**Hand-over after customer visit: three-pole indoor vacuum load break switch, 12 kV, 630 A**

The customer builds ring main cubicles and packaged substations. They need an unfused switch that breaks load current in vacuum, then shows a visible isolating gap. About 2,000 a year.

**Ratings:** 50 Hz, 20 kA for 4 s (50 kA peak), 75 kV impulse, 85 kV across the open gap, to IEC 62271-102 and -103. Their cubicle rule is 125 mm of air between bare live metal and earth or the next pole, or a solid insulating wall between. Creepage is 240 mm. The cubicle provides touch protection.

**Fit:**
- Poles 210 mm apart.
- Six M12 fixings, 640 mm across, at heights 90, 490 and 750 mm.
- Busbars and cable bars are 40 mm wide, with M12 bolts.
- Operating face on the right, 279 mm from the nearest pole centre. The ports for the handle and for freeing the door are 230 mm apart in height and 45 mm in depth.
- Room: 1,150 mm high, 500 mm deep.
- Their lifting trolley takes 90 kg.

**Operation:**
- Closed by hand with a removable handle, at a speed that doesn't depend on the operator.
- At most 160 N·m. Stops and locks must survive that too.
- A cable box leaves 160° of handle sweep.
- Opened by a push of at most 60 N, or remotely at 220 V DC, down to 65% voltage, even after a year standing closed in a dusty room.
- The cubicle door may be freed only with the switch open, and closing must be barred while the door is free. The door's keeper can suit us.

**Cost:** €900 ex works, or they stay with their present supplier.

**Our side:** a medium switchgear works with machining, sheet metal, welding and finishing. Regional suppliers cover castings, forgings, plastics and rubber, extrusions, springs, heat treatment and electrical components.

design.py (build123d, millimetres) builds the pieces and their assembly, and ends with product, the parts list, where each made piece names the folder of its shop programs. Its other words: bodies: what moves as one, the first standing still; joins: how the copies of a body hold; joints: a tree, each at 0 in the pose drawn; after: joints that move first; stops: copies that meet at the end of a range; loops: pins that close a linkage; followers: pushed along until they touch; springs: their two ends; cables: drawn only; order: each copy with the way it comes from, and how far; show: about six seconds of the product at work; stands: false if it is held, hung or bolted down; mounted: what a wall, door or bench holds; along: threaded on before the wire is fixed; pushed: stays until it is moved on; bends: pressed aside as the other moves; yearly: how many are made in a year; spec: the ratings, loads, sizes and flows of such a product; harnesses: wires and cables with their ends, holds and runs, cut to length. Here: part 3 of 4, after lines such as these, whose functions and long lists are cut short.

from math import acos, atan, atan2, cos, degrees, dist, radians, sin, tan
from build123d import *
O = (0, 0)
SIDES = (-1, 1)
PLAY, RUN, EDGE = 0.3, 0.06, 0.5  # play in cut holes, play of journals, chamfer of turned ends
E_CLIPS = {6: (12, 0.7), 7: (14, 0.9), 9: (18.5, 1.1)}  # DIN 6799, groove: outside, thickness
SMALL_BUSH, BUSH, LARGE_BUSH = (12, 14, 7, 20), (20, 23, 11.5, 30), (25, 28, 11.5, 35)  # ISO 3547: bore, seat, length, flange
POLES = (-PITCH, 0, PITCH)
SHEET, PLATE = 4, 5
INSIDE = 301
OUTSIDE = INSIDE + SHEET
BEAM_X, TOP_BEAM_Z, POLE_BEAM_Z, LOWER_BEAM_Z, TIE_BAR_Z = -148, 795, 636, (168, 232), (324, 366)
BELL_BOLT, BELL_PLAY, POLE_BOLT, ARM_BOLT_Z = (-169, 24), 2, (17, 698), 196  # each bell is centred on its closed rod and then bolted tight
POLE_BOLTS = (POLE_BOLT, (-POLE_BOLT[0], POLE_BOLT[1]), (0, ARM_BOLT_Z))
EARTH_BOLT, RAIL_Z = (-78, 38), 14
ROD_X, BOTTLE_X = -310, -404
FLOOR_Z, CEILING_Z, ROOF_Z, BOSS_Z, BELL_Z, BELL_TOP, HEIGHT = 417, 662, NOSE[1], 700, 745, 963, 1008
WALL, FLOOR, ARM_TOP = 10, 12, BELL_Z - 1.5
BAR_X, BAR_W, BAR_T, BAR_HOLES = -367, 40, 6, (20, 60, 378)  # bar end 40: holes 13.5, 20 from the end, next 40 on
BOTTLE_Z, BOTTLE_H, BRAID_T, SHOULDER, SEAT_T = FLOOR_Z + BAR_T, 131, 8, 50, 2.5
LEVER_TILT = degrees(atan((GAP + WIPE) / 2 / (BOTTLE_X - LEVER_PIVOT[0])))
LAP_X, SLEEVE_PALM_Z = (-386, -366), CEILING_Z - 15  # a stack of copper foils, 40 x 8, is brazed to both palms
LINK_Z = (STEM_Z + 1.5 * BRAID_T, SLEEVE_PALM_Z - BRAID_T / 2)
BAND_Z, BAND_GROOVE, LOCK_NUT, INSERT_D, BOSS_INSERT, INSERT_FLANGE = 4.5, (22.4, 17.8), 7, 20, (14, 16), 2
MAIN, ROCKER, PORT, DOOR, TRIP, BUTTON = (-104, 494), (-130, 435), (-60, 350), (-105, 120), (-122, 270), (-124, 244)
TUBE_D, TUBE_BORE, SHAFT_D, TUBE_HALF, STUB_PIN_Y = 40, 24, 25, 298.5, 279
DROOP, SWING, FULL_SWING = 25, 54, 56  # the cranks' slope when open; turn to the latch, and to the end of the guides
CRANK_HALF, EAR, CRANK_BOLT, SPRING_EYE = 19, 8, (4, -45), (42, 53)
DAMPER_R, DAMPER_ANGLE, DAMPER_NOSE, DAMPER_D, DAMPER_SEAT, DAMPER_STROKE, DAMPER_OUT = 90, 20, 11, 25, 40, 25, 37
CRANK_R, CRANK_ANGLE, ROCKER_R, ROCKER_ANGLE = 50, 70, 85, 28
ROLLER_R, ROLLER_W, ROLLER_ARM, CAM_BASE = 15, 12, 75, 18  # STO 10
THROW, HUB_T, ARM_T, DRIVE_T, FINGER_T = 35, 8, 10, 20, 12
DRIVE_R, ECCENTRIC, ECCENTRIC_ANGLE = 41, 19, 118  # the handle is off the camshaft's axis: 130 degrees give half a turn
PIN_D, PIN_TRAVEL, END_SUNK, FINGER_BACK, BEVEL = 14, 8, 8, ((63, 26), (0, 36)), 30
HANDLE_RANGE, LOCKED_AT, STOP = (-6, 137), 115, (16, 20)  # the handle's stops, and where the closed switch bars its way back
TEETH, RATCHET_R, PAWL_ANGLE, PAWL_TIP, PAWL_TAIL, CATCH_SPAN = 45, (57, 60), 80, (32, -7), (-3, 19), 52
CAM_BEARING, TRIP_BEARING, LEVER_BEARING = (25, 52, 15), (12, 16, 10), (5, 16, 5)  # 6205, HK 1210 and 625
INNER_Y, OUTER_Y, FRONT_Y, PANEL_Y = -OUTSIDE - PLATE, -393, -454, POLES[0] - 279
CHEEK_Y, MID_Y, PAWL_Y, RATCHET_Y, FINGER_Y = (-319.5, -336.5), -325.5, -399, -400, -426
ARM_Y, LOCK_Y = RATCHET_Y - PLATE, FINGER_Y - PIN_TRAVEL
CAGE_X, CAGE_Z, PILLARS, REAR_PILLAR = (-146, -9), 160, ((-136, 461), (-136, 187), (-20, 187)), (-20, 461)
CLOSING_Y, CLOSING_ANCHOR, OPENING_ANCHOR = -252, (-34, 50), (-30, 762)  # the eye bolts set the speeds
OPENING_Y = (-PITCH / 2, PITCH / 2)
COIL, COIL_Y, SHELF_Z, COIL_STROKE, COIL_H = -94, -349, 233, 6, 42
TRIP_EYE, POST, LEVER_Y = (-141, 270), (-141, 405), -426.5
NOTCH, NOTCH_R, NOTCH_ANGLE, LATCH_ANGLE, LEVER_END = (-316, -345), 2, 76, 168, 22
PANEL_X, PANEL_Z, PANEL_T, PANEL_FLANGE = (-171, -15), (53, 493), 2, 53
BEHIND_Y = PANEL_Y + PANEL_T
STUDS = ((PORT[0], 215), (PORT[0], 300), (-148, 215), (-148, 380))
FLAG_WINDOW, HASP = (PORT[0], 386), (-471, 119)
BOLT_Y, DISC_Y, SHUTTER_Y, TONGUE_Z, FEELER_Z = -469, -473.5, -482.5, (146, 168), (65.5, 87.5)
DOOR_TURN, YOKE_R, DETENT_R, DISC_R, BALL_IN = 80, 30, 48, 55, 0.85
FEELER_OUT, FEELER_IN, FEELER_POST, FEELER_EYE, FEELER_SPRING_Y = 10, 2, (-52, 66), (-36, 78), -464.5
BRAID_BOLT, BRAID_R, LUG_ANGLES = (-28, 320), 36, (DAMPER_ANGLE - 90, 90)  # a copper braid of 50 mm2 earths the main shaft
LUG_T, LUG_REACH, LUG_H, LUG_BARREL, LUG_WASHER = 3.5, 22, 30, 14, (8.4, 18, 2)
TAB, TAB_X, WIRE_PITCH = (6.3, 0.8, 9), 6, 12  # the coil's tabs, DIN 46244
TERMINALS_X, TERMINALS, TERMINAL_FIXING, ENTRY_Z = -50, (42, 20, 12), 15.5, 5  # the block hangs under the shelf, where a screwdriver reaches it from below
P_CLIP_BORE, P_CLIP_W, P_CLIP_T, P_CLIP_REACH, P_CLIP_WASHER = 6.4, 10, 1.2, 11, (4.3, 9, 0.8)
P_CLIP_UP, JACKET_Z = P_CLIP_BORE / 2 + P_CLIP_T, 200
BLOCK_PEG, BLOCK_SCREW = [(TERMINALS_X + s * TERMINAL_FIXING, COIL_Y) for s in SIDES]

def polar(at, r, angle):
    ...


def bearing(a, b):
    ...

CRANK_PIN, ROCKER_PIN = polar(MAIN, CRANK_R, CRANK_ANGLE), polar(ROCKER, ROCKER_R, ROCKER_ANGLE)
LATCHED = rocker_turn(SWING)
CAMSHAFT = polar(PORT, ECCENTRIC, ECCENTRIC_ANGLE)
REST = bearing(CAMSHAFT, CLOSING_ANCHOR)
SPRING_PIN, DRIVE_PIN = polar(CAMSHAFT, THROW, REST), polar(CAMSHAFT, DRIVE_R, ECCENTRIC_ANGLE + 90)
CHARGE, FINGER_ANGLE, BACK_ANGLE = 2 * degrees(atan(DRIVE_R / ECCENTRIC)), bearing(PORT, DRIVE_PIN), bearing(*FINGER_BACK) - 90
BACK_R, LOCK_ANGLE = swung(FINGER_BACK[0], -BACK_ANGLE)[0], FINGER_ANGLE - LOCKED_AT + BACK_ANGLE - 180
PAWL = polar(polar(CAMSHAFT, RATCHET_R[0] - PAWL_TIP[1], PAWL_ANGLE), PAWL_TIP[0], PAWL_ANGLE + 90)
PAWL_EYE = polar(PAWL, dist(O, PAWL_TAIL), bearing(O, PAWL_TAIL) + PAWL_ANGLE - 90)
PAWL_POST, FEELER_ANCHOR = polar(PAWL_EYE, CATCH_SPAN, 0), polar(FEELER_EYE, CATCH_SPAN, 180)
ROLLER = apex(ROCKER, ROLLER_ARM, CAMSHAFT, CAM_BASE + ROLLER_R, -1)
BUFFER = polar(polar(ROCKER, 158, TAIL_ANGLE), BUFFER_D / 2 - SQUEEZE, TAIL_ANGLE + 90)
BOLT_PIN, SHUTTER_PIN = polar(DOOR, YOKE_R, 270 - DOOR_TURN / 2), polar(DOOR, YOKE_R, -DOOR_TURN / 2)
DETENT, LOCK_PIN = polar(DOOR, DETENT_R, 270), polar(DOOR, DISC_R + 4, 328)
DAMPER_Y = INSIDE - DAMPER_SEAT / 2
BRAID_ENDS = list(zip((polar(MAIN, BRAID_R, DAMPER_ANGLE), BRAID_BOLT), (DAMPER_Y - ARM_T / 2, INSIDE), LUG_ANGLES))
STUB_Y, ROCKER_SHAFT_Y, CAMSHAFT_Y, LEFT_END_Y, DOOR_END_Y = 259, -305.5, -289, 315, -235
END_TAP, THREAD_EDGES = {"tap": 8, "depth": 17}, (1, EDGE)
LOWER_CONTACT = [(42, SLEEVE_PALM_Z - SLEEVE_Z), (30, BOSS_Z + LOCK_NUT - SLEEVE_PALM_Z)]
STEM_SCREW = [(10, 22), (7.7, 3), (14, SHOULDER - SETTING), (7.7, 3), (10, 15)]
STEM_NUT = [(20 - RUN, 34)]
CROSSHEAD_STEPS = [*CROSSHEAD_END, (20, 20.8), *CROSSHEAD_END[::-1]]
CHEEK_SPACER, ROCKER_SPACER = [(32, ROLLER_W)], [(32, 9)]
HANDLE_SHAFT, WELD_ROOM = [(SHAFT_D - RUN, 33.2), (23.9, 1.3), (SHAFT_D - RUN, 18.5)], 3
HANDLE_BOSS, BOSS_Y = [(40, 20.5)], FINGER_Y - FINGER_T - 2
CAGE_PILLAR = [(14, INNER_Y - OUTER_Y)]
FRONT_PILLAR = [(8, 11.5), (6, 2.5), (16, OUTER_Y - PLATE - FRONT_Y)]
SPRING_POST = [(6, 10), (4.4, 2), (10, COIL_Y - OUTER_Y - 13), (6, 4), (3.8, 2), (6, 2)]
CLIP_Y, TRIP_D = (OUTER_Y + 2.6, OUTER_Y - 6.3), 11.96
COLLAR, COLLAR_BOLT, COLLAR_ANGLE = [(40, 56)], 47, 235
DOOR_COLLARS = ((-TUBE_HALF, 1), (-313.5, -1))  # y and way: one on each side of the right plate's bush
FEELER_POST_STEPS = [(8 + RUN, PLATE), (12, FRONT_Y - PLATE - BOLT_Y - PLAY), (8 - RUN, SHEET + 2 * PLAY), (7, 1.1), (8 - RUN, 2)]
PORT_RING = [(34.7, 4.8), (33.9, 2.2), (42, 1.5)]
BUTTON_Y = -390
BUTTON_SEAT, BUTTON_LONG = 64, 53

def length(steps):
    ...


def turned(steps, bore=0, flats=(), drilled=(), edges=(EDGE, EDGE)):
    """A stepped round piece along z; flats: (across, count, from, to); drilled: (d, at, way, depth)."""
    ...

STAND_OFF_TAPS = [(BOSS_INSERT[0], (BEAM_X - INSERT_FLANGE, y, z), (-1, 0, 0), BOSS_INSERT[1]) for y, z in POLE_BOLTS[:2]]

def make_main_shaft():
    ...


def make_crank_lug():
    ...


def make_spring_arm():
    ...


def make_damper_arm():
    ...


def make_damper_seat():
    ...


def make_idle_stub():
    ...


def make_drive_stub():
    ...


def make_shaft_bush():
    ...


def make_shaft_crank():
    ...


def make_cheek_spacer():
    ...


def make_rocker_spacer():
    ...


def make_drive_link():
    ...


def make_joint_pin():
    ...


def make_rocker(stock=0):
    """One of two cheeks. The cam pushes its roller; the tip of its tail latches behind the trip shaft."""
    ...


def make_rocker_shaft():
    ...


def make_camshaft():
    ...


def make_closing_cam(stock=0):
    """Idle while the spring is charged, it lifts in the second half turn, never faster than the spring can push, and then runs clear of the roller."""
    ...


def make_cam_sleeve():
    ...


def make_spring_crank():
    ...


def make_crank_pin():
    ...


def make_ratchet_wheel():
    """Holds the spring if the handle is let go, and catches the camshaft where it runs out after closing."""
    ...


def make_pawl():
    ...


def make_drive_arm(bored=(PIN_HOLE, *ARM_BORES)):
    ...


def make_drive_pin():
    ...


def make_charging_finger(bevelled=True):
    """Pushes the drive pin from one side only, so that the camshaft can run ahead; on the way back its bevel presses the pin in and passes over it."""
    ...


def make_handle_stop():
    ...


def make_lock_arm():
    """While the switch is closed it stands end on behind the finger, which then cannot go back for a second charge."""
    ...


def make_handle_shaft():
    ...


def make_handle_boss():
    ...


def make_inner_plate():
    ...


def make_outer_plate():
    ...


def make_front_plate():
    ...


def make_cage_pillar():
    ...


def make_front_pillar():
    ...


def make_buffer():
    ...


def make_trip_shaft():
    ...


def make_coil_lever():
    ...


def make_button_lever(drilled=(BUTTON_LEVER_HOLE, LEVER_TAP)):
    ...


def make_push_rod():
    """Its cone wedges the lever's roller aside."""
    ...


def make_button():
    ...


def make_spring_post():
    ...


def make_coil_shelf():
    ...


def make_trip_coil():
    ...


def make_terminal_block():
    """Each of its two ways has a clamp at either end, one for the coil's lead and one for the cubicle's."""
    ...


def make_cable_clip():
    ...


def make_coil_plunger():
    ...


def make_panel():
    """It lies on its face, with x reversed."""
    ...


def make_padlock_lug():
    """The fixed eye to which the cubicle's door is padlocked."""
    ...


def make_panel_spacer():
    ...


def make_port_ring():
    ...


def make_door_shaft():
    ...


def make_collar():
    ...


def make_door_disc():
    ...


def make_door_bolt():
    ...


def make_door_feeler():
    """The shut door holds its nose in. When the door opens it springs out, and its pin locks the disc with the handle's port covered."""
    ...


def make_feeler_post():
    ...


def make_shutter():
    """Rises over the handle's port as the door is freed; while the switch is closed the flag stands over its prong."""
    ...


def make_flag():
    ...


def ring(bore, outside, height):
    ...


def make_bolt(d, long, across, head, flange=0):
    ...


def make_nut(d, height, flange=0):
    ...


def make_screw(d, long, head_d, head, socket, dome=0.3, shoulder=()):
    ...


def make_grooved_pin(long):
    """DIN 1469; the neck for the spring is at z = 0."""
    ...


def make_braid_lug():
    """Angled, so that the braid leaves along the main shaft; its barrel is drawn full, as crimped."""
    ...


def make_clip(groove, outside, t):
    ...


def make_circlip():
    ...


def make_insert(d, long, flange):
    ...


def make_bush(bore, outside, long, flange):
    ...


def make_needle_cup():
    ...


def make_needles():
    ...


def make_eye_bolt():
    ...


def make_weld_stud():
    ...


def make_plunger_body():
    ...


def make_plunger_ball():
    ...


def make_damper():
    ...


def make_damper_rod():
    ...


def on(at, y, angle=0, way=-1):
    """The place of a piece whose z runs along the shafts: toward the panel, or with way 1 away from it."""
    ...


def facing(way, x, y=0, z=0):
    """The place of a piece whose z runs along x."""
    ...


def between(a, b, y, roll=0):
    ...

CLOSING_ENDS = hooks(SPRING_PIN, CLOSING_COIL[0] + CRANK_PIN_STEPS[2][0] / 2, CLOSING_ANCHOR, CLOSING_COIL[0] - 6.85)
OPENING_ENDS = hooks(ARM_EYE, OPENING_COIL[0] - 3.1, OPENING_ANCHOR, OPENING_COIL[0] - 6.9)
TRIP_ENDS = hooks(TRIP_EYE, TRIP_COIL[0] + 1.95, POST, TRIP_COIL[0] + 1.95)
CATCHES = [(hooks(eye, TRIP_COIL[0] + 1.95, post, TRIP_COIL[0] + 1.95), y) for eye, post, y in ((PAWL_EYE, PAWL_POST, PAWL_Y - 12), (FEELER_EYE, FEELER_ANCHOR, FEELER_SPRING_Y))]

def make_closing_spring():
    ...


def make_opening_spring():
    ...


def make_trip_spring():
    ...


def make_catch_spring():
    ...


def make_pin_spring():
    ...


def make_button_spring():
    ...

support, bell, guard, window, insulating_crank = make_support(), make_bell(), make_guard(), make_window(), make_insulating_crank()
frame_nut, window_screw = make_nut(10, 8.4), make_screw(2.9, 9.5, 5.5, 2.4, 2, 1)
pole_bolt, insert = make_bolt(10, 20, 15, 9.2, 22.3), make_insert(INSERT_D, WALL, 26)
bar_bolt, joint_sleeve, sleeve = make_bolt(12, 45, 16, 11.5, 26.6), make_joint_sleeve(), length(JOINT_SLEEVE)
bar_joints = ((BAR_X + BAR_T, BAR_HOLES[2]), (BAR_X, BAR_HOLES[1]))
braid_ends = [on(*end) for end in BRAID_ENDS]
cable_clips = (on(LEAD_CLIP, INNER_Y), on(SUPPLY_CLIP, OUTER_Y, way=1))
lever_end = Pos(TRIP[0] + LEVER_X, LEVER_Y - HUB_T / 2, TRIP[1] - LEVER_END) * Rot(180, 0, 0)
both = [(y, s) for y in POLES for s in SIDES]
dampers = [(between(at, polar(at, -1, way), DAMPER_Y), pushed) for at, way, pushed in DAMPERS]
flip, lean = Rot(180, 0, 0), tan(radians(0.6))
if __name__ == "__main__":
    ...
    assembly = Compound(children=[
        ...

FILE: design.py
        *[Pos(BELL_BOLT[0], y + s * BELL_BOLT[1], TOP_BEAM_Z - WALL) * flip * insert for y, s in both],  # Bell insert
        *[Pos(BELL_BOLT[0], y + s * BELL_BOLT[1], TOP_BEAM_Z + SHEET) * pole_bolt for y, s in both],  # Bell bolt
        *[facing(-1, BEAM_X - WALL, y, ARM_BOLT_Z) * insert for y in POLES],  # Pole insert
        *[facing(1, BEAM_X - INSERT_FLANGE, y + side, z) * make_insert(*BOSS_INSERT, 22) for y in POLES for side, z in POLE_BOLTS[:2]],  # Stand-off insert
        *[facing(1, BEAM_X + SHEET, y + side, z) * pole_bolt for y in POLES for side, z in POLE_BOLTS],  # Pole bolt
        *[place * joint_sleeve for y in POLES for place in (Pos(BOTTLE_X, y, FLOOR_Z) * flip, *[facing(1, x, y, z) for x, z in bar_joints])],  # Joint sleeve
        *[Pos(BOTTLE_X, y, FLOOR_Z - sleeve) * flip * ring(10.5, 23, 2.5) for y in POLES],  # Bottle washer
        *[Pos(BOTTLE_X, y, FLOOR_Z - sleeve - 2.5) * flip * make_bolt(10, 40, 15, 9.2, 22.3) for y in POLES],  # Seat bolt
        *[facing(1, x + sleeve, y, z) * ring(13, 29, 3) for y in POLES for x, z in bar_joints],  # Bar washer
        *[facing(way, x, y, z) * bar_bolt for y in POLES for way, x, z in ((-1, BAR_X - BAR_T, BAR_HOLES[2]), (1, BAR_X + sleeve + 3, BAR_HOLES[1]))],  # Bar bolt
        *[facing(way, x, y, z) * make_nut(12, 12, 26) for y in POLES for way, x, z in ((1, BAR_X + BAR_T + sleeve + 3, BAR_HOLES[2]), (-1, BAR_X - BAR_T, BAR_HOLES[1]))],  # Bar nut
        on(MAIN, 0) * make_main_shaft(),  # Main shaft
        *[on(MAIN, y - CRANK_HALF) * make_crank_lug() for y in POLES],  # Crank lug
        *[on(MAIN, y + PLATE / 2) * make_spring_arm() for y in OPENING_Y],  # Spring arm
        on(MAIN, DAMPER_Y + ARM_T / 2, DAMPER_ANGLE) * make_damper_arm(),  # Damper arm
        *[place * Pos(0, 0, -5 - DAMPER_SEAT) * make_damper_seat() for place, _ in dampers],  # Damper seat
        *[place * make_damper() for place, _ in dampers],  # Damper
        *[place * Pos(0, 0, -pushed) * make_damper_rod() for place, pushed in dampers],  # Damper rod
        *[place * Pos(0, 0, -5 - DAMPER_SEAT) * flip * make_nut(DAMPER_D, 8) for place, _ in dampers],  # Damper nut
        *[place * make_braid_lug() for place in braid_ends],  # Braid lug
        *[place * Pos(0, 0, LUG_T) * ring(*LUG_WASHER) for place in braid_ends],  # Braid washer
        *[place * Pos(0, 0, LUG_T + LUG_WASHER[2]) * make_bolt(8, 20, 13, 5.3) for place in braid_ends],  # Braid bolt
        on(BRAID_BOLT, OUTSIDE, way=1) * make_nut(8, 6.8),  # Braid nut
        *[on(MAIN, y, DROOP) * insulating_crank for y in POLES],  # Insulating crank
        *[on(MAIN, y + CRANK_HALF, way=1) * Pos(CRANK_BOLT[0], -CRANK_BOLT[1]) * make_bolt(8, 55, 13, 8.1, 18) for y in POLES],  # Crank bolt
        *[on(MAIN, y - CRANK_HALF - PLATE) * Pos(CRANK_BOLT) * make_nut(8, 6.8) for y in POLES],  # Crank nut
        *[Pos(MAIN[0], y, MAIN[1] + TUBE_D / 2 + EAR) * make_bolt(8, 16, 13, 8.1, 18) for y in POLES],  # Ear bolt
        *[on(at, s * (INSIDE - 2), way=s) * make_shaft_bush() for at, s in ((MAIN, -1), (MAIN, 1), (DOOR, -1))],  # Shaft bush
        on(MAIN, -STUB_Y, CRANK_ANGLE) * make_drive_stub(),  # Drive stub
        on(MAIN, STUB_Y, CRANK_ANGLE - 90, 1) * make_idle_stub(),  # Idle stub
        *[between(polar(MAIN, TUBE_D / 2, DROOP + 90), MAIN, s * STUB_PIN_Y) * ring(5, 8, TUBE_D) for s in SIDES],  # Stub pin
        *[on(MAIN, y, CRANK_ANGLE) * make_shaft_crank() for y in CHEEK_Y],  # Shaft crank
        *[on(at, CHEEK_Y[1] + ROLLER_W) * make_cheek_spacer() for at in (MAIN, ROCKER)],  # Cheek spacer
        on(ROCKER, CHEEK_Y[0] + length(ROCKER_SPACER)) * make_rocker_spacer(),  # Rocker spacer
        *[on(at, y) * ring(8.4, 24, 2) for at, y in ((MAIN, CHEEK_Y[1] - PLATE), (CAMSHAFT, ARM_Y - DRIVE_T + END_SUNK))],  # End washer
        *[on(at, y - 2) * make_bolt(8, 16, 13, 5.3) for at, y in ((MAIN, CHEEK_Y[1] - PLATE), (CAMSHAFT, ARM_Y - DRIVE_T + END_SUNK))],  # End bolt
        on(CRANK_PIN, MID_Y, bearing(CRANK_PIN, ROCKER_PIN)) * make_drive_link(),  # Drive link
        *[on(at, CHEEK_Y[1] - PLATE - 2, way=1) * make_joint_pin() for at in (CRANK_PIN, ROCKER_PIN, ROLLER)],  # Joint pin
        *[on(at, CHEEK_Y[0] + 0.4, 270, 1) * make_clip(7, *E_CLIPS[7]) for at in (CRANK_PIN, ROCKER_PIN, ROLLER)],  # Joint clip
        *[on(ROCKER, y) * make_rocker() for y in CHEEK_Y],  # Rocker
        on(ROCKER, ROCKER_SHAFT_Y) * make_rocker_shaft(),  # Rocker shaft
        on(ROLLER, CHEEK_Y[0] - PLATE - 0.1) * ring(10, 2 * ROLLER_R, ROLLER_W - 0.2),  # Roller
        on(ROCKER, LOCK_Y, LOCK_ANGLE + LATCHED) * make_lock_arm(),  # Lock arm
        between(polar(ROCKER, 16, LOCK_ANGLE + LATCHED + 90), ROCKER, LOCK_Y - ARM_T / 2) * ring(3, 5, 32),  # Lock arm pin
        on(ROCKER, SHUTTER_Y, LATCHED) * make_flag(),  # Flag
        on(O, -OUTSIDE) * make_inner_plate(),  # Inner plate
        on(O, OUTER_Y) * make_outer_plate(),  # Outer plate
        on(O, FRONT_Y) * make_front_plate(),  # Front plate
        *[on(at, INNER_Y) * make_cage_pillar() for at in (*PILLARS, BUFFER)],  # Cage pillar
        *[on(at, -INSIDE, way=1) * make_screw(8, 20, 13, 8, 6) for at in (*PILLARS, BUFFER)],  # Cage screw
        *[on(at, FRONT_Y + length(FRONT_PILLAR)) * make_front_pillar() for at in (*PILLARS, REAR_PILLAR)],  # Front pillar
        *[on(at, y - PLATE) * make_bolt(8, 16, 13, 5.3) for at, y in ((BUFFER, OUTER_Y), *[(at, FRONT_Y) for at in (*PILLARS, REAR_PILLAR)])],  # Pillar bolt
        on(REAR_PILLAR, OUTER_Y, way=1) * make_nut(8, 6.8),  # Pillar nut
        on(BUFFER, INNER_Y) * make_buffer(),  # Buffer
        *[on(at, y, way=way) * make_bush(*SMALL_BUSH) for at, y, way in ((ROCKER, INNER_Y, -1), (TRIP, OUTER_Y, 1))],  # Small bush
        *[on(at, y, way=way) * make_bush(*BUSH) for at, y, way in ((ROCKER, OUTER_Y, 1), (CAMSHAFT, OUTER_Y - PLATE, -1))],  # Bush
        *[on(PORT, y, way=way) * make_bush(*LARGE_BUSH) for y, way in ((BOSS_Y, 1), (BOSS_Y - length(HANDLE_BOSS), -1))],  # Large bush
        on(TRIP, INNER_Y + PLATE / 2) * make_needle_cup(),  # Trip bearing cup
        on(TRIP, INNER_Y + PLATE / 2) * make_needles(),  # Trip bearing needles
        on(CAMSHAFT, INNER_Y + (PLATE + CAM_BEARING[2]) / 2) * ring(33.8, *CAM_BEARING[1:]),  # Cam bearing outer ring
        on(CAMSHAFT, INNER_Y + (PLATE + CAM_BEARING[2]) / 2) * ring(CAM_BEARING[0], 33.6, CAM_BEARING[2]),  # Cam bearing inner ring
        on(CAMSHAFT, CAMSHAFT_Y, REST) * make_camshaft(),  # Camshaft
        on(CAMSHAFT, MID_Y) * make_closing_cam(),  # Closing cam
        on(CAMSHAFT, MID_Y - ARM_T) * make_cam_sleeve(),  # Cam sleeve
        on(CAMSHAFT, CAMSHAFT_Y, REST) * make_spring_crank(),  # Spring crank
        on(SPRING_PIN, CAMSHAFT_Y - ARM_T, way=1) * make_crank_pin(),  # Crank pin
        on(CAMSHAFT, ARM_Y, ECCENTRIC_ANGLE + 90) * make_drive_arm(),  # Drive arm
        on(DRIVE_PIN, ARM_Y - PIN_TRAVEL) * make_drive_pin(),  # Drive pin
        on(DRIVE_PIN, ARM_Y) * make_pin_spring(),  # Pin spring
        on(CAMSHAFT, RATCHET_Y) * make_ratchet_wheel(),  # Ratchet wheel
        on(PAWL, PAWL_Y, PAWL_ANGLE - 90) * make_pawl(),  # Pawl
        on(PAWL, OUTER_Y - PLATE) * make_screw(8, 13, 16, 7, 5, shoulder=[(4.98, 0), (4.98, 10)]),  # Pawl screw
        on(PAWL, OUTER_Y, way=1) * make_nut(8, 6.8),  # Pawl nut
        on(PAWL_POST, CATCHES[0][1]) * make_grooved_pin(25),  # Pawl post
        *[between(*ends, y) * make_catch_spring() for ends, y in CATCHES],  # Catch spring
        on(PORT, FINGER_Y, FINGER_ANGLE) * make_charging_finger(),  # Charging finger
        on(PORT, FINGER_Y - WELD_ROOM, FINGER_ANGLE) * make_handle_shaft(),  # Handle shaft
        *[on(PORT, FRONT_Y + STOP[1], FINGER_ANGLE - turn + face) * Pos(out + STOP[0] / 2, along) * make_handle_stop()
          for turn, (face, out, along) in zip(HANDLE_RANGE, ((BACK_ANGLE, BACK_R, -48), (-90, -PIN_D / 2, 50)))],  # Handle stop
        on(PORT, BOSS_Y) * make_handle_boss(),  # Handle boss
        on(PORT, FINGER_Y - WELD_ROOM - HANDLE_SHAFT[0][1]) * make_circlip(),  # Circlip
        between(*CLOSING_ENDS, CLOSING_Y) * make_closing_spring(),  # Closing spring
        *[between(*OPENING_ENDS, y, 90) * make_opening_spring() for y in OPENING_Y],  # Opening spring
        Pos(CLOSING_ANCHOR[0], CLOSING_Y, CLOSING_ANCHOR[1]) * make_eye_bolt(),  # Eye bolt
        *[Pos(OPENING_ANCHOR[0], y, OPENING_ANCHOR[1]) * Rot(180, 0, 90) * make_eye_bolt() for y in OPENING_Y],  # Eye bolt
        *[Pos(CLOSING_ANCHOR[0], CLOSING_Y, RAIL_Z + up) * frame_nut for up in (SHEET, -8.4)],  # Anchor nut
        *[Pos(OPENING_ANCHOR[0], y, TOP_BEAM_Z + up) * frame_nut for y in OPENING_Y for up in (-8.4, SHEET)],  # Anchor nut
        on(TRIP, LEFT_END_Y, NOTCH_ANGLE) * make_trip_shaft(),  # Trip shaft
        *[on(TRIP, y - 0.1) * make_clip(9, *E_CLIPS[9]) for y in CLIP_Y],  # Trip clip
        on(TRIP, COIL_Y + HUB_T / 2) * make_coil_lever(),  # Coil lever
        on(TRIP, LEVER_Y) * make_button_lever(),  # Button lever
        lever_end * ring(5.3, 9, 1),  # Lever washer
        lever_end * Pos(0, 0, 1) * ring(*LEVER_BEARING),  # Lever roller
        lever_end * Pos(0, 0, 1 + LEVER_BEARING[2]) * make_screw(5, 12, 8.5, 5, 4),  # Lever screw
        *[between(polar(TRIP, 10, a), TRIP, y) * ring(1.8, 3, 20) for a, y in ((90, COIL_Y), (180, LEVER_Y - HUB_T / 2))],  # Lever pin
        *[on(at, y, way=way) * make_grooved_pin(16) for at, y, way in (
            (TRIP_EYE, COIL_Y - HUB_T, -1), (PAWL_EYE, CATCHES[0][1], -1), (FEELER_EYE, FEELER_SPRING_Y, 1), (FEELER_ANCHOR, FEELER_SPRING_Y, -1))],  # Anchor pin
        on(POST, OUTER_Y - length(SPRING_POST[:2]), way=1) * make_spring_post(),  # Spring post
        on(POST, OUTER_Y - PLATE) * make_nut(6, 5.2),  # Post nut
        between(*TRIP_ENDS, COIL_Y - HUB_T) * make_trip_spring(),  # Trip spring
        on(BUTTON, BUTTON_Y) * make_push_rod(),  # Push rod
        on(BUTTON, BUTTON_Y - BUTTON_SEAT) * make_button(),  # Button
        on(BUTTON, OUTER_Y - PLATE) * make_button_spring(),  # Button spring
        Pos(0, 0, SHELF_Z) * make_coil_shelf(),  # Coil shelf
        Pos(COIL, COIL_Y, SHELF_Z) * make_trip_coil(),  # Trip coil
        Pos(COIL, COIL_Y, SHELF_Z - 18) * make_coil_plunger(),  # Coil plunger
        Pos(COIL, COIL_Y, SHELF_Z + SHEET) * make_nut(12, 6),  # Coil nut
        Pos(TERMINALS_X, COIL_Y, SHELF_Z) * flip * make_terminal_block(),  # Terminal block
        Pos(*BLOCK_SCREW, SHELF_Z - TERMINALS[2]) * flip * make_screw(4, 16, 7, 4, 3),  # Block screw
        *[place * make_cable_clip() for place in cable_clips],  # Cable clip
        *[place * Pos(0, 0, 2 * P_CLIP_T) * ring(*P_CLIP_WASHER) for place in cable_clips],  # Clip washer
        *[place * Pos(0, 0, 2 * P_CLIP_T + P_CLIP_WASHER[2]) * make_screw(4, 8, 7, 4, 3) for place in cable_clips],  # Clip screw
        on(O, PANEL_Y, 180, 1) * make_panel(),  # Panel
        *[on(at, BEHIND_Y, way=1) * make_weld_stud() for at in STUDS],  # Weld stud
        *[on(at, BEHIND_Y, way=1) * make_panel_spacer() for at in STUDS],  # Panel spacer
        *[on(at, FRONT_Y, way=1) * make_nut(6, 5.2) for at in STUDS],  # Panel nut
        on(DOOR, PANEL_Y + length(PORT_RING[:2])) * make_port_ring(),  # Port ring
        facing(-1, PANEL_X[0] + PANEL_T + 3, *HASP) * Rot(0, 0, 90) * make_padlock_lug(),  # Padlock lug
        facing(-1, PANEL_X[0], *HASP) * make_screw(5, 8, 9.5, 2.75, 3, 2.2),  # Lug screw
        facing(1, PANEL_X[0] + PANEL_T + 3, *HASP) * make_nut(5, 2.5),  # Lug nut
        on(DOOR, DOOR_END_Y) * make_door_shaft(),  # Door shaft

        *[on(DOOR, y, COLLAR_ANGLE, way) * make_collar() for y, way in DOOR_COLLARS],  # Collar
        *[on(DOOR, y + way * COLLAR_BOLT, COLLAR_ANGLE) * facing(1, SHAFT_D / 2 + 25) * make_bolt(8, 25, 13, 5.3) for y, way in DOOR_COLLARS],  # Collar bolt
        *[on(DOOR, y + way * COLLAR_BOLT, COLLAR_ANGLE) * facing(1, COLLAR[0][0] / 2) * make_nut(8, 6.8) for y, way in DOOR_COLLARS],  # Collar nut
        on(DOOR, DISC_Y) * make_door_disc(),  # Door disc
        *[on(at, y) * turned([(8, 12)]) for at, y in ((BOLT_PIN, BOLT_Y), (SHUTTER_PIN, SHUTTER_Y + HUB_T), (LOCK_PIN, BOLT_Y))],  # Yoke pin
        on(O, BOLT_Y) * make_door_bolt(),  # Door bolt
        on(O, BOLT_Y) * make_door_feeler(),  # Door feeler
        on(FEELER_POST, FRONT_Y) * make_feeler_post(),  # Feeler post
        on(FEELER_POST, FRONT_Y - length(FEELER_POST_STEPS[:3]) - 0.1, 90) * make_clip(7, *E_CLIPS[7]),  # Feeler clip
        on(O, SHUTTER_Y) * make_shutter(),  # Shutter
        on(DETENT, DISC_Y + PLAY) * make_plunger_body(),  # Detent
        on(DETENT, DISC_Y + PLAY + BALL_IN) * make_plunger_ball(),  # Detent ball
        on(DETENT, FRONT_Y - PLATE) * frame_nut,  # Detent nut
        on(EARTH_BOLT, -INSIDE, way=1) * make_bolt(12, 40, 16, 11.5, 26.6),  # Earth bolt
        *[on(EARTH_BOLT, -OUTSIDE - out) * make_nut(12, 10.8) for out in (0, 10.8)],  # Earth nut
    ])

# ---- The product


def made(material, finish, *names, **more):
    return {name: {"folder": name.lower().replace(" ", "_"), "material": material, "finish": finish, **more} for name in names}


def bought(what, *names, **more):
    return {name: {"bought": what, **more} for name in names}


def thread(male, d, pitch, start, end):
    return [{"male": male, "d": d, "pitch": pitch, "from": [0, 0, start], "to": [0, 0, end]}]


def end_thread(steps):
    return thread(False, END_TAP["tap"], 1.25, length(steps), length(steps) - END_TAP["depth"])


def flange_bolt(d, pitch, long, *names, finish=None):
    return bought(f"hex flange bolt M{d} x {long}, class 8.8, zinc plated, DIN 6921", *names, material="steel", finish=finish or YELLOW, threads=thread(True, d, pitch, 0, -long))


def copies(name, *numbers):
    return [f"{name}-{n}" for n in numbers]


def every(name, count):
    return copies(name, *range(1, count + 1))


def of(pole, name, each):
    return copies(name, *range((pole - 1) * each + 1, pole * each + 1))


def xyz(at, y):
    return [at[0], y, at[1]]


def hinge(name, at, y, way, base="frame", **more):
    return {"name": name, "type": "hinge", "on": base, "moves": name, "at": xyz(at, y), "axis": [0, way, 0], **more}


def slide(name, at, y, axis, travel, used=0, base="frame", **more):
    return {"name": name, "type": "slide", "on": base, "moves": name, "at": xyz(at, y), "axis": axis, "range": [-used, travel - used], **more}


def in_slot(bodies, at, y, angle):
    return {"between": bodies, "type": "slot", "at": xyz(at, y), "axis": LEFT, "along": xyz(polar(O, 1, angle), 0)}


def spring(copy, bodies, ends, y):
    return {"copy": copy, "from": [bodies[0], xyz(ends[0], y)], "to": [bodies[1], xyz(ends[1], y)]}


def put(way, travel, *names):
    """One step for each name or list of names, all from the same side."""
    return [{"put": [name] if isinstance(name, str) else name, "from": way, "travel": travel} for name in names]


def led(name, *path):
    return {"put": [name], "path": path}


def group(name, first, *steps):
    return {"group": name, "steps": [{"put": [first]}, *steps]}


GREY, RED, YELLOW, BLACK = "#c9c7bb paint", "#a32f2c plastic", "#b3a06a zinc steel", "#3a3f40 paint"
FRONT, REAR, RIGHT, LEFT, BELOW, ABOVE = [-1, 0, 0], [1, 0, 0], [0, -1, 0], [0, 1, 0], [0, 0, -1], [0, 0, 1]
PHASES = list(enumerate(POLES, 1))
INTERRUPTER, TRIP_SOLENOID = "vacuum interrupter 12 kV 630 A for load break switches", "shunt trip solenoid 220 V DC 620 W, 200 N over 6 mm, with tab terminals"
PLUNGER, ABSORBER = "ball plunger M10 x 23, socket, steel, 20 to 40 N", "industrial shock absorber M25 x 1.5, stroke 25, 136 N m"
NEEDLE_BEARING = "drawn cup needle bearing HK1210, 12 x 16 x 10"
AMPS, TRIP_AMPS, TRIP_NETS = 630, 2.8, (("TRIP+", "1", "red"), ("TRIP-", "2", "blue"))
FLAG_Z, LEAD_Y, SUPPLY_Y = SHELF_Z - COIL_H - TAB[2], INNER_Y - P_CLIP_UP, OUTER_Y + P_CLIP_UP


def block_end(side):
    return {"on": "Terminal block-1", "by": "ferrule", "at": [TERMINALS_X, COIL_Y + side * TERMINALS[1] / 2, SHELF_Z - ENTRY_Z], "out": [0, side, 0], "row": REAR, "pitch": WIRE_PITCH}


def lug_end(n, seat):
    at, y, angle = BRAID_ENDS[n - 1]
    return {"on": seat, "drawn": f"Braid lug-{n}", "by": "ring M8", "at": xyz(polar(at, LUG_REACH, angle), y - LUG_H), "out": RIGHT}


def flexible_link(n, y):
    """A C of 80 bare copper foils, 40 x 0.1, between its two solid ends."""
    return {"name": f"Flexible link {n}", "after": f"Link end-{2 * n}",
            "ends": {name: {"on": copy, "by": "weld", "at": [LAP_X[1], y, z], "out": REAR, "row": LEFT, "pitch": BRAID_T} for name, copy, z in zip(("stem", "sleeve"), of(n, "Link end", 2), LINK_Z)},
            "runs": [["sleeve", 84, "stem"]],
            "cables": [{"kind": "bare copper foil ribbon 5-way 8 pitch", "from": "sleeve", "to": "stem",
                        "cores": [[f"L{n}", pin, pin, "copper 64 mm2", AMPS / 5] for pin in "12345"]}]}


def pole_order(n):
    cams, guides, studs, spacers, nuts = (of(n, name, 2) for name in ("Cam plate", "Guide plate", "Cam stud", "Lever spacer", "Lock nut"))
    bands, bar_bolts, bar_washers, bar_nuts, clips = (of(n, name, 2) for name in ("Contact band", "Bar bolt", "Bar washer", "Bar nut", "Roller clip"))
    sleeves, rollers = of(n, "Joint sleeve", 3), [c for pair in zip(of(n, "Track roller", 4), of(n, "Roller shim", 4)) for c in pair]
    screws, knees = (list(zip(of(n, a, 2), of(n, b, 2))) for a, b in (("Stud screw", "Guide screw"), ("Knee washer", "Knee roller")))
    return [
        group(f"socket {n}", f"Upper contact-{n}", *put(ABOVE, 20, f"Terminal-{n}"), *put(BELOW, 25, bands[1])),
        group(f"bell {n}", f"Bell-{n}", *put(FRONT, 30, f"Gap window-{n}"), *put(BELOW, 280, f"@socket {n}"), *put(ABOVE, 60, of(n, "Contact screw", 2)), *put(BELOW, 60, of(n, "Bell insert", 2))),
        group(f"link {n}", f"Sleeve palm-{n}", *put(BELOW, 20, of(n, "Link end", 2), f"Stem palm-{n}")),  # brazed in a jig, away from mouldings and interrupter
        group(f"sleeve {n}", f"Lower contact-{n}", *put(BELOW, 25, bands[0])),
        group(f"cheek {n}", guides[0], *put(LEFT, 30, cams[0], studs[0])),
        group(f"cams {n}", guides[1], *put(RIGHT, 40, cams[1], studs[1], f"Crosshead-{n}", f"Tie pin-{n}", f"@cheek {n}", *rollers[:4]), *put(LEFT, 30, *rollers[4:]),
              *[led(clip, [0, 0, 15], [0, 15 * s, 0]) for clip, s in zip(clips, SIDES)]),
        group(f"lever {n}", f"Bell crank-{n}", *put(LEFT, 70, f"Knee pin-{n}", *knees[1]), *put(RIGHT, 20, *knees[0]), *put(ABOVE, 15, of(n, "Knee clip", 2))),
        group(f"bottle {n}", f"Outlet seat-{n}", *put(ABOVE, 40, [f"Interrupter-{n}", f"Interrupter stem-{n}"], f"Lifting spring-{n}", f"Stem key-{n}")),
        group(f"pole {n}", f"Support-{n}", *put(ABOVE, 20, f"Stem bush-{n}"), *put(REAR, 40, of(n, "Stand-off insert", 2)),
              led(f"@bottle {n}", [0, 0, 62], [-110, 0, 0]), *put(FRONT, 100, f"Outgoing bar-{n}", bar_bolts[0]),
              *put(BELOW, 42, sleeves[0], f"Bottle washer-{n}", f"Seat bolt-{n}"), *put(REAR, 80, sleeves[1:], bar_washers, bar_nuts[0], bar_bolts[1]), *put(FRONT, 40, bar_nuts[1]),
              *put(FRONT, 180, f"@link {n}"), *put(REAR, 280, nuts[0]), led(f"@sleeve {n}", [0, 0, -62], [280, 0, 0]), *put(ABOVE, 60, nuts[1]),
              *put(REAR, 280, f"@cams {n}"), *put(RIGHT, 30, list(screws[0])), *put(LEFT, 30, list(screws[1])),
              *put(FRONT, 100, f"Seat washer-{n}", f"Contact spring-{n}", f"Trunnion-{n}"), *put(ABOVE, 110, f"Stem screw-{n}", f"Stem nut-{n}", f"Stem lock-{n}"),
              *put(xyz(polar(O, -1, LEVER_TILT), 0), 70, f"@lever {n}", spacers), *put(LEFT, 100, f"Lever axle-{n}"),
              *put(ABOVE, 330, f"Isolator rod-{n}"), led(f"Pole insert-{n}", [-15, 0, 0], [0, 0, 80]), *put(ABOVE, 90, f"Guard-{n}")),
        led(f"@pole {n}", xyz(polar(O, -40, DROOP), 0), [-200, 0, 0]), *put(REAR, 30, of(n, "Pole bolt", 3)),
        *put(FRONT, 330, f"@bell {n}"), *put(ABOVE, 50, of(n, "Bell bolt", 2)),
        *put(FRONT, 80, f"Window-{n}"), *put(RIGHT, 15, of(n, "Window screw", 4)[:2]), *put(LEFT, 15, of(n, "Window screw", 4)[2:]),
    ]


product = {
    "name": "Indoor vacuum load break switch, 12 kV 630 A",
    "yearly": 2000,
    "pieces": {
        **made("mild steel S235", GREY, "Right plate", "Left plate", "Top beam", "Tie bar", "Lower beam"),
        **made("structural steel S355", GREY, "Pole beam", "Foot rail"),
        **made("structural steel S355", GREY, "Damper seat", threads=thread(False, DAMPER_D, 1.5, 0, DAMPER_SEAT)),
        **made("SMC", RED, "Support", threads=[{"male": False, "d": d, "pitch": 1.5, "from": [x, y, z], "to": [x - depth, y, z]} for d, (x, y, z), _, depth in STAND_OFF_TAPS]),
        **made("SMC", RED, "Bell", "Insulating crank"),
        **made("PC V0", "clear", "Guard", "Window", "Gap window", "Partition"),
        **made("copper ETP", "silver", "Terminal", "Upper contact", "Outlet seat", "Stem palm", "Sleeve palm"),
        **made("copper ETP", "silver", "Lower contact", threads=thread(True, 30, 1.5, 20, length(LOWER_CONTACT))),
        **made("copper ETP", "silver", "Isolator rod", threads=thread(True, 10, 1.5, 0, 10)),
        **made("copper ETP", "tin", "Outgoing bar"),
        **made("brass CW617N", "brass", "Joint sleeve"),
        **made("stainless steel 304", "steel", "Knee pin", "Stem key"),
        **made("structural steel S355", BLACK, "Main shaft", "Crank lug", "Spring arm", "Damper arm"),
        **made("structural steel S355", YELLOW, "Guide plate", "Shaft crank", "Drive link", "Camshaft", "Spring crank", "Crank pin",
               "Drive arm", "Lock arm", "Handle shaft", "Handle boss", "Handle stop", "Door bolt"),
        **made("mild steel S235", YELLOW, "Inner plate", "Outer plate", "Front plate", "Coil shelf", "Button lever", "Padlock lug", "Door disc", "Door feeler", "Shutter"),
        **made("structural steel S355", "#b8281e paint", "Coil lever", "Flag"),
        **made("steel DC01", "zinc steel", "Panel"),
        **made("case-hardening steel 16MnCr5", YELLOW, "Cam plate", "Bell crank", "Trunnion", "Knee roller", "Rocker", "Closing cam",
               "Ratchet wheel", "Pawl", "Drive pin", "Charging finger"),
        **made("steel C45", YELLOW, "Tie pin", "Joint pin", "Drive stub", "Idle stub", "Rocker shaft", "Trip shaft"),
        **made("steel C45", YELLOW, "Stem nut", threads=thread(False, 10, 1.5, 0, length(STEM_NUT))),
        **made("alloy steel 42CrMo4", "blackened steel", "Stem screw", threads=thread(True, 10, 1.5, 0, STEM_SCREW[0][1]) + thread(True, 10, 1.5, length(STEM_SCREW[:-1]), length(STEM_SCREW))),
        **made("case-hardening steel 16MnCr5", YELLOW, "Crosshead", threads=[{"male": False, "d": 10, "pitch": 1.5, "from": [7, 0, length(CROSSHEAD_STEPS) / 2], "to": [-7, 0, length(CROSSHEAD_STEPS) / 2]}]),
        **made("free-cutting steel 11SMnPb30", YELLOW, "Cam stud", "Cheek spacer", "Rocker spacer", "Cam sleeve", "Spring post", "Feeler post", "Panel spacer", "Door shaft", "Push rod"),
        **made("free-cutting steel 11SMnPb30", "blackened steel", "Collar"),
        **made("free-cutting steel 11SMnPb30", YELLOW, "Cage pillar", threads=thread(False, 8, 1.25, 0, END_TAP["depth"]) + end_thread(CAGE_PILLAR)),
        **made("free-cutting steel 11SMnPb30", YELLOW, "Front pillar", threads=thread(True, 8, 1.25, 0, FRONT_PILLAR[0][1]) + end_thread(FRONT_PILLAR)),
        **made("acetal (POM)", "black plastic", "Shaft bush", "Lever spacer"),
        **made("acetal (POM)", "#e0283c plastic", "Port ring"),
        **made("ABS", "#e0283c plastic", "Button"),
        **made("rubber PU", "black rubber", "Buffer"),
        **made("spring steel", "blackened steel", "Closing spring", "Opening spring"),
        **made("spring steel", "zinc steel", "Trip spring", "Catch spring", "Contact spring", "Button spring", "Pin spring"),
        **made("stainless steel 304", "steel", "Lifting spring"),  # the current passes through it
        **bought(INTERRUPTER, "Interrupter", material="ceramic and stainless", finish="white", grams=1000, threads=thread(False, 10, 1.5, 0, 20)),
        **bought(INTERRUPTER, "Interrupter stem", material="silver-plated copper", finish="silver", grams=230, threads=thread(False, 10, 1.5, 63.75, 41.75)),
        **bought("louvred contact band 17.5 wide for a rod of 20, silver-plated, 800 A", "Contact band", material="beryllium copper", finish="silver", grams=3, flexible=True),
        **bought("laminated copper connector 40 x 8, foils 0.1, with press-welded ends 20 long", "Link end", material="copper ETP", finish="copper"),
        **bought("knurled press-in insert M10 with flange, 20 x 12", "Bell insert", "Pole insert", material="brass", finish="brass", threads=thread(False, 10, 1.5, -WALL, INSERT_FLANGE)),
        **bought("screw-in insert M10 with flange, M14 x 1.5 x 18", "Stand-off insert", material="steel", finish=YELLOW,
                 threads=thread(False, 10, 1.5, -BOSS_INSERT[1], INSERT_FLANGE) + thread(True, BOSS_INSERT[0], 1.5, -BOSS_INSERT[1], 0)),
        **bought(TRIP_SOLENOID, "Trip coil", material="steel", finish="black plastic", grams=250, threads=thread(True, 12, 1, 0, 12)),
        **bought(TRIP_SOLENOID, "Coil plunger", material="steel", finish="steel", grams=5),
        **bought(PLUNGER, "Detent", material="mild steel", finish="blackened steel", threads=thread(True, 10, 1.5, -23, 0)),
        **bought(PLUNGER, "Detent ball", material="hardened steel", finish="steel"),
        **bought("flanged composite bush 12 x 14 x 7, flange 20", "Small bush", material="steel with bronze and PTFE lining", finish="tin"),
        **bought("flanged composite bush 20 x 23 x 11.5, flange 30", "Bush", "Stem bush", material="steel with bronze and PTFE lining", finish="tin"),
        **bought("flanged composite bush 25 x 28 x 11.5, flange 35", "Large bush", material="steel with bronze and PTFE lining", finish="tin"),
        **bought("lock nut DIN 981 KM6, M30 x 1.5", "Lock nut", material="stainless steel 304", finish="steel", threads=thread(False, 30, 1.5, 0, LOCK_NUT)),
        **bought(ABSORBER, "Damper", material="steel", finish="blackened steel", grams=289, threads=thread(True, DAMPER_D, 1.5, -3, -100)),
        **bought(ABSORBER, "Damper rod", material="hardened steel", finish="chrome", grams=40),
        **bought("lock nut M25 x 1.5 for shock absorbers, 32 x 8", "Damper nut", material="steel", finish="blackened steel", threads=thread(False, DAMPER_D, 1.5, 0, 8)),
        **bought("needle track roller without inner ring RSTO 5, 7 x 16 x 7.8", "Track roller", material="hardened steel", finish="steel", grams=8.5),
        **bought("needle track roller with inner ring STO 10, 10 x 30 x 12", "Roller", material="hardened steel", finish="steel", grams=49),
        **bought(NEEDLE_BEARING, "Trip bearing cup", material="case-hardened sheet steel", finish="steel", grams=2.53),
        **bought(NEEDLE_BEARING, "Trip bearing needles", material="bearing steel 100Cr6 needles in a steel cage", finish="steel", grams=2.07),
        **bought("BEARING 6205", "Cam bearing outer ring", "Cam bearing inner ring"),
        **bought("BEARING 625", "Lever roller"),
        **bought("shoulder screw 10 x 10, M8, ISO 7379, 12.9", "Pawl screw", material="steel", finish="blackened steel", threads=thread(True, 8, 1.25, 0, -13)),
        **bought("earth lug, a tubular ring terminal 50 mm2, M8, angled 90 degrees, crimped on the braid", "Braid lug", material="copper", finish="tin", grams=38),
        **bought("washer ISO 7089 M8, stainless A2", "Knee washer", material="stainless steel 304", finish="steel"),
        **bought("spring anchor eye bolt M10 x 50, class 8.8, zinc plated", "Eye bolt", material="steel", finish=YELLOW, threads=thread(True, 10, 1.5, -14, -50)),
        **bought("weld stud M6 x 40, ISO 13918 PT, steel 4.8, copper plated", "Weld stud", material="mild steel S235", finish="zinc steel", threads=thread(True, 6, 1, 2, 40)),
        **bought("hex flange nut M12, DIN 6923", "Bar nut", material="steel", finish=YELLOW, threads=thread(False, 12, 1.75, 0, 12)),
        **flange_bolt(10, 1.5, 20, "Bell bolt", "Pole bolt"),
        **flange_bolt(10, 1.5, 40, "Seat bolt"),
        **flange_bolt(12, 1.75, 45, "Bar bolt"),
        **flange_bolt(12, 1.75, 40, "Earth bolt"),
        **flange_bolt(8, 1.25, 55, "Crank bolt"),
        **flange_bolt(8, 1.25, 16, "Ear bolt", finish="blackened steel"),
        **{name: {"bought": what, "material": "steel", "finish": YELLOW} for name, what in (
            ("Seat washer", "large washer ISO 7093 M10 x 30"), ("End washer", "large washer ISO 7093 M8 x 24"), ("Lever washer", "small washer ISO 7092 M5 x 9"),
            ("Anchor pin", "grooved pin with neck DIN 1469 6 x 16"), ("Pawl post", "grooved pin with neck DIN 1469 6 x 25"))},
        **{name: {"bought": what, "material": "spring steel", "finish": "blackened steel"} for name, what in (
            ("Stub pin", "slotted spring pin ISO 8752 8 x 40"), ("Lever pin", "slotted spring pin ISO 8752 3 x 20"),
            ("Lock arm pin", "slotted spring pin ISO 8752 5 x 32"), ("Roller shim", "shim ring DIN 988 7 x 13 x 0.3"),
            ("Bottle washer", "conical washer DIN 6796 M10"), ("Bar washer", "conical washer DIN 6796 M12"),
            ("Braid washer", "conical spring washer DIN 6796 M8"))},  # drawn flat, as tightened
        **bought("shaft circlip DIN 471 25 x 1.2, groove 23.9 x 1.3", "Circlip", material="spring steel", finish="blackened steel"),
        **bought("ISO4032 M10", "Anchor nut", "Detent nut", finish=YELLOW),
        **bought("ISO4032 M12", "Earth nut", finish=YELLOW),
        **bought("ISO4032 M8", "Crank nut", "Pillar nut", "Collar nut", "Pawl nut", "Braid nut"),
        **bought("ISO4035 M5", "Lug nut"),
        **bought("ISO4032 M6", "Post nut", "Panel nut"),
        **bought("ISO4035 M12x1", "Coil nut", finish=YELLOW),
        **bought("ISO4017 M8x16", "End bolt", "Pillar bolt", finish=YELLOW),
        **bought("ISO4017 M8x20", "Braid bolt", finish=YELLOW),
        **bought("ISO4017 M8x25", "Collar bolt", finish=YELLOW),
        **bought("ISO4762 M8x20", "Cage screw"),
        **bought("ISO4762 M5x12", "Lever screw"),
        **bought("ISO4026 M10x16", "Stem lock"),
        **{name: {"bought": f"flanged button head socket screw M6 x {long}, ISO 7380-2", "material": "steel", "finish": YELLOW, "threads": thread(True, 6, 1, 0, -long)}
           for name, long in (("Stud screw", 20), ("Contact screw", 20), ("Guide screw", 12))},
        **bought("ISO7380 M5x8", "Lug screw", "Partition screw", finish=YELLOW),
        **bought("ISO4762 M4x16", "Block screw", finish=YELLOW),
        **bought("ISO4762 M4x8", "Clip screw", finish=YELLOW),
        **bought("ISO7089 M4", "Clip washer", finish=YELLOW),
        **bought("nylon P-clip 6.4 mm, 10 wide, M4, black", "Cable clip", material="PA6", finish="black plastic", grams=0.7, flexible=True),
        **bought("two-way screw terminal block 2.5 mm2, finger-safe, with locating peg, for the 220 V DC control supply", "Terminal block", material="PA6 V0 and brass", finish="black plastic", grams=15),
        **bought("TAPPING 2.9x9.5", "Window screw"),
        **bought("ISO2338 10x90", "Lever axle"),  # the window covers both its ends
        **bought("ISO2338 8x12", "Yoke pin"),
        **bought("DIN6799 6", "Roller clip"),
        **bought("DIN6799 7", "Joint clip", "Knee clip", "Feeler clip"),
        **bought("DIN6799 9", "Trip clip"),
    },
    "bodies": {  # the rollers and joint pins turn freely in the bodies that carry them
        "frame": ["Right plate-1"],
        "handle": ["Handle shaft-1", "Charging finger-1", "Circlip-1"],
        "camshaft": ["Camshaft-1", "Closing cam-1", "Cam sleeve-1", "Spring crank-1", "Crank pin-1", "Cam bearing inner ring-1", "Ratchet wheel-1", "Drive arm-1", "End washer-2", "End bolt-2"],
        "drive pin": ["Drive pin-1"],
        "pawl": ["Pawl-1", "Anchor pin-2"],
        "rocker": ["Rocker shaft-1", "Roller-1", "Flag-1", "Lock arm-1", "Lock arm pin-1", "Cheek spacer-2", "Rocker spacer-1", *every("Rocker", 2),
                   *copies("Joint pin", 2, 3), *copies("Joint clip", 2, 3)],
        "link": ["Drive link-1"],
        "main": ["Main shaft-1", "Damper arm-1", "Drive stub-1", "Idle stub-1", "Cheek spacer-1", "End washer-1", "End bolt-1", "Joint pin-1", "Joint clip-1",
                 "Braid lug-1", "Braid washer-1", "Braid bolt-1",
                 *[c for name in ("Spring arm", "Stub pin", "Shaft crank") for c in every(name, 2)],
                 *[c for name in ("Crank lug", "Insulating crank", "Crank bolt", "Crank nut", "Ear bolt") for c in every(name, 3)]],
        **{f"{body} {n}": [c for name, each in members for c in of(n, name, each)] + [f"Link end-{2 * n - 1}"] * (body == "stem") for n, _ in PHASES for body, members in (
            ("rod", [("Isolator rod", 1), ("Crosshead", 1), ("Track roller", 4), ("Roller shim", 4), ("Roller clip", 2)]),
            ("cam", [("Cam plate", 2), ("Tie pin", 1)]),
            ("lever", [("Bell crank", 1), ("Knee pin", 1), ("Knee washer", 2), ("Knee roller", 2), ("Knee clip", 2)]),
            ("trunnion", [("Trunnion", 1)]),
            ("stem", [("Interrupter stem", 1), ("Stem screw", 1), ("Stem nut", 1), ("Stem lock", 1), ("Stem key", 1), ("Seat washer", 1), ("Stem palm", 1)]))},
        "trip": ["Trip shaft-1", "Coil lever-1", "Button lever-1", "Lever washer-1", "Lever roller-1", "Lever screw-1", "Anchor pin-1", *every("Lever pin", 2), *every("Trip clip", 2)],
        "button": ["Push rod-1", "Button-1"],
        "plunger": ["Coil plunger-1"],
        "door": ["Door shaft-1", "Door disc-1", *every("Yoke pin", 2), *every("Collar", 2), *every("Collar bolt", 2), *every("Collar nut", 2)],
        "bolt": ["Door bolt-1"],
        "shutter": ["Shutter-1"],
        "feeler": ["Door feeler-1", "Yoke pin-3", "Anchor pin-3"],
        "ball": ["Detent ball-1"],
        **{f"damper {n}": [f"Damper rod-{n}"] for n in (1, 2)},
    },
    "joins": [
        *[[f"{beam}-1", f"{side} plate-1", "weld"] for beam in ("Top beam", "Pole beam", "Tie bar", "Lower beam", "Foot rail") for side in ("Right", "Left")],  # MAG
        *[[c, "Main shaft-1", "weld"] for c in every("Crank lug", 3) + every("Spring arm", 2) + ["Damper arm-1"]],
        *[[c, "Left plate-1", "weld"] for c in every("Damper seat", 2)],
        *[[c, "Front plate-1", "weld"] for c in every("Handle stop", 2)],
        *[[f"{a}-1", f"{b}-1", "weld"] for a, b in (("Spring crank", "Camshaft"), ("Crank pin", "Spring crank"), ("Charging finger", "Handle shaft"),
                                                    ("Handle boss", "Front plate"), ("Coil shelf", "Inner plate"))],
        *[[c, "Panel-1", "weld"] for c in every("Weld stud", 4)],  # stud welded
        *[[f"Terminal-{n}", f"Upper contact-{n}", "solder"] for n, _ in PHASES],  # silver brazed by torch
        *[[c, f"{side} palm-{n}", "solder"] for n, _ in PHASES for c, side in zip(of(n, "Link end", 2), ("Stem", "Sleeve"))],  # silver brazed by torch
        *[[c, f"{seat}-{n}", "press"] for n, _ in PHASES for name, each, seat in (
            ("Lever axle", 1, "Support"), ("Pole insert", 1, "Support"), ("Stem bush", 1, "Support"), ("Bell insert", 2, "Bell"), ("Cam plate", 2, "Tie pin"))
          for c in of(n, name, each)],
        *[[stud, plate, "press"] for stud, plate in zip(every("Cam stud", 6), every("Guide plate", 6))],
        *[[f"Shaft bush-{n}", f"{side} plate-1", "snap"] for n, side in enumerate(("Right", "Left", "Right"), 1)],
        ["Circlip-1", "Handle shaft-1", "snap"],
        ["Port ring-1", "Panel-1", "snap"],
        ["Button-1", "Push rod-1", "glue"],
        *[[f"Gap window-{n}", f"Bell-{n}", "glue"] for n, _ in PHASES],
        *[[c, seat, "press"] for seat, pressed in (
            ("Main shaft-1", every("Stub pin", 2)),  # spring pins grip the shaft inside their hub as well
            ("Inner plate-1", ["Small bush-1", "Trip bearing cup-1", "Cam bearing outer ring-1"]), ("Camshaft-1", ["Cam bearing inner ring-1"]),
            ("Outer plate-1", ["Small bush-2", "Bush-1", "Bush-2", "Pawl post-1"]), ("Pawl-1", ["Anchor pin-2"]), ("Lock arm-1", ["Lock arm pin-1"]),
            ("Handle boss-1", every("Large bush", 2)), ("Door disc-1", every("Yoke pin", 2)),
            ("Door feeler-1", ["Yoke pin-3", "Anchor pin-3"]), ("Front plate-1", ["Feeler post-1", "Anchor pin-4"]),
            ("Coil lever-1", ["Lever pin-1", "Anchor pin-1"]), ("Button lever-1", ["Lever pin-2"])) for c in pressed],
    ],
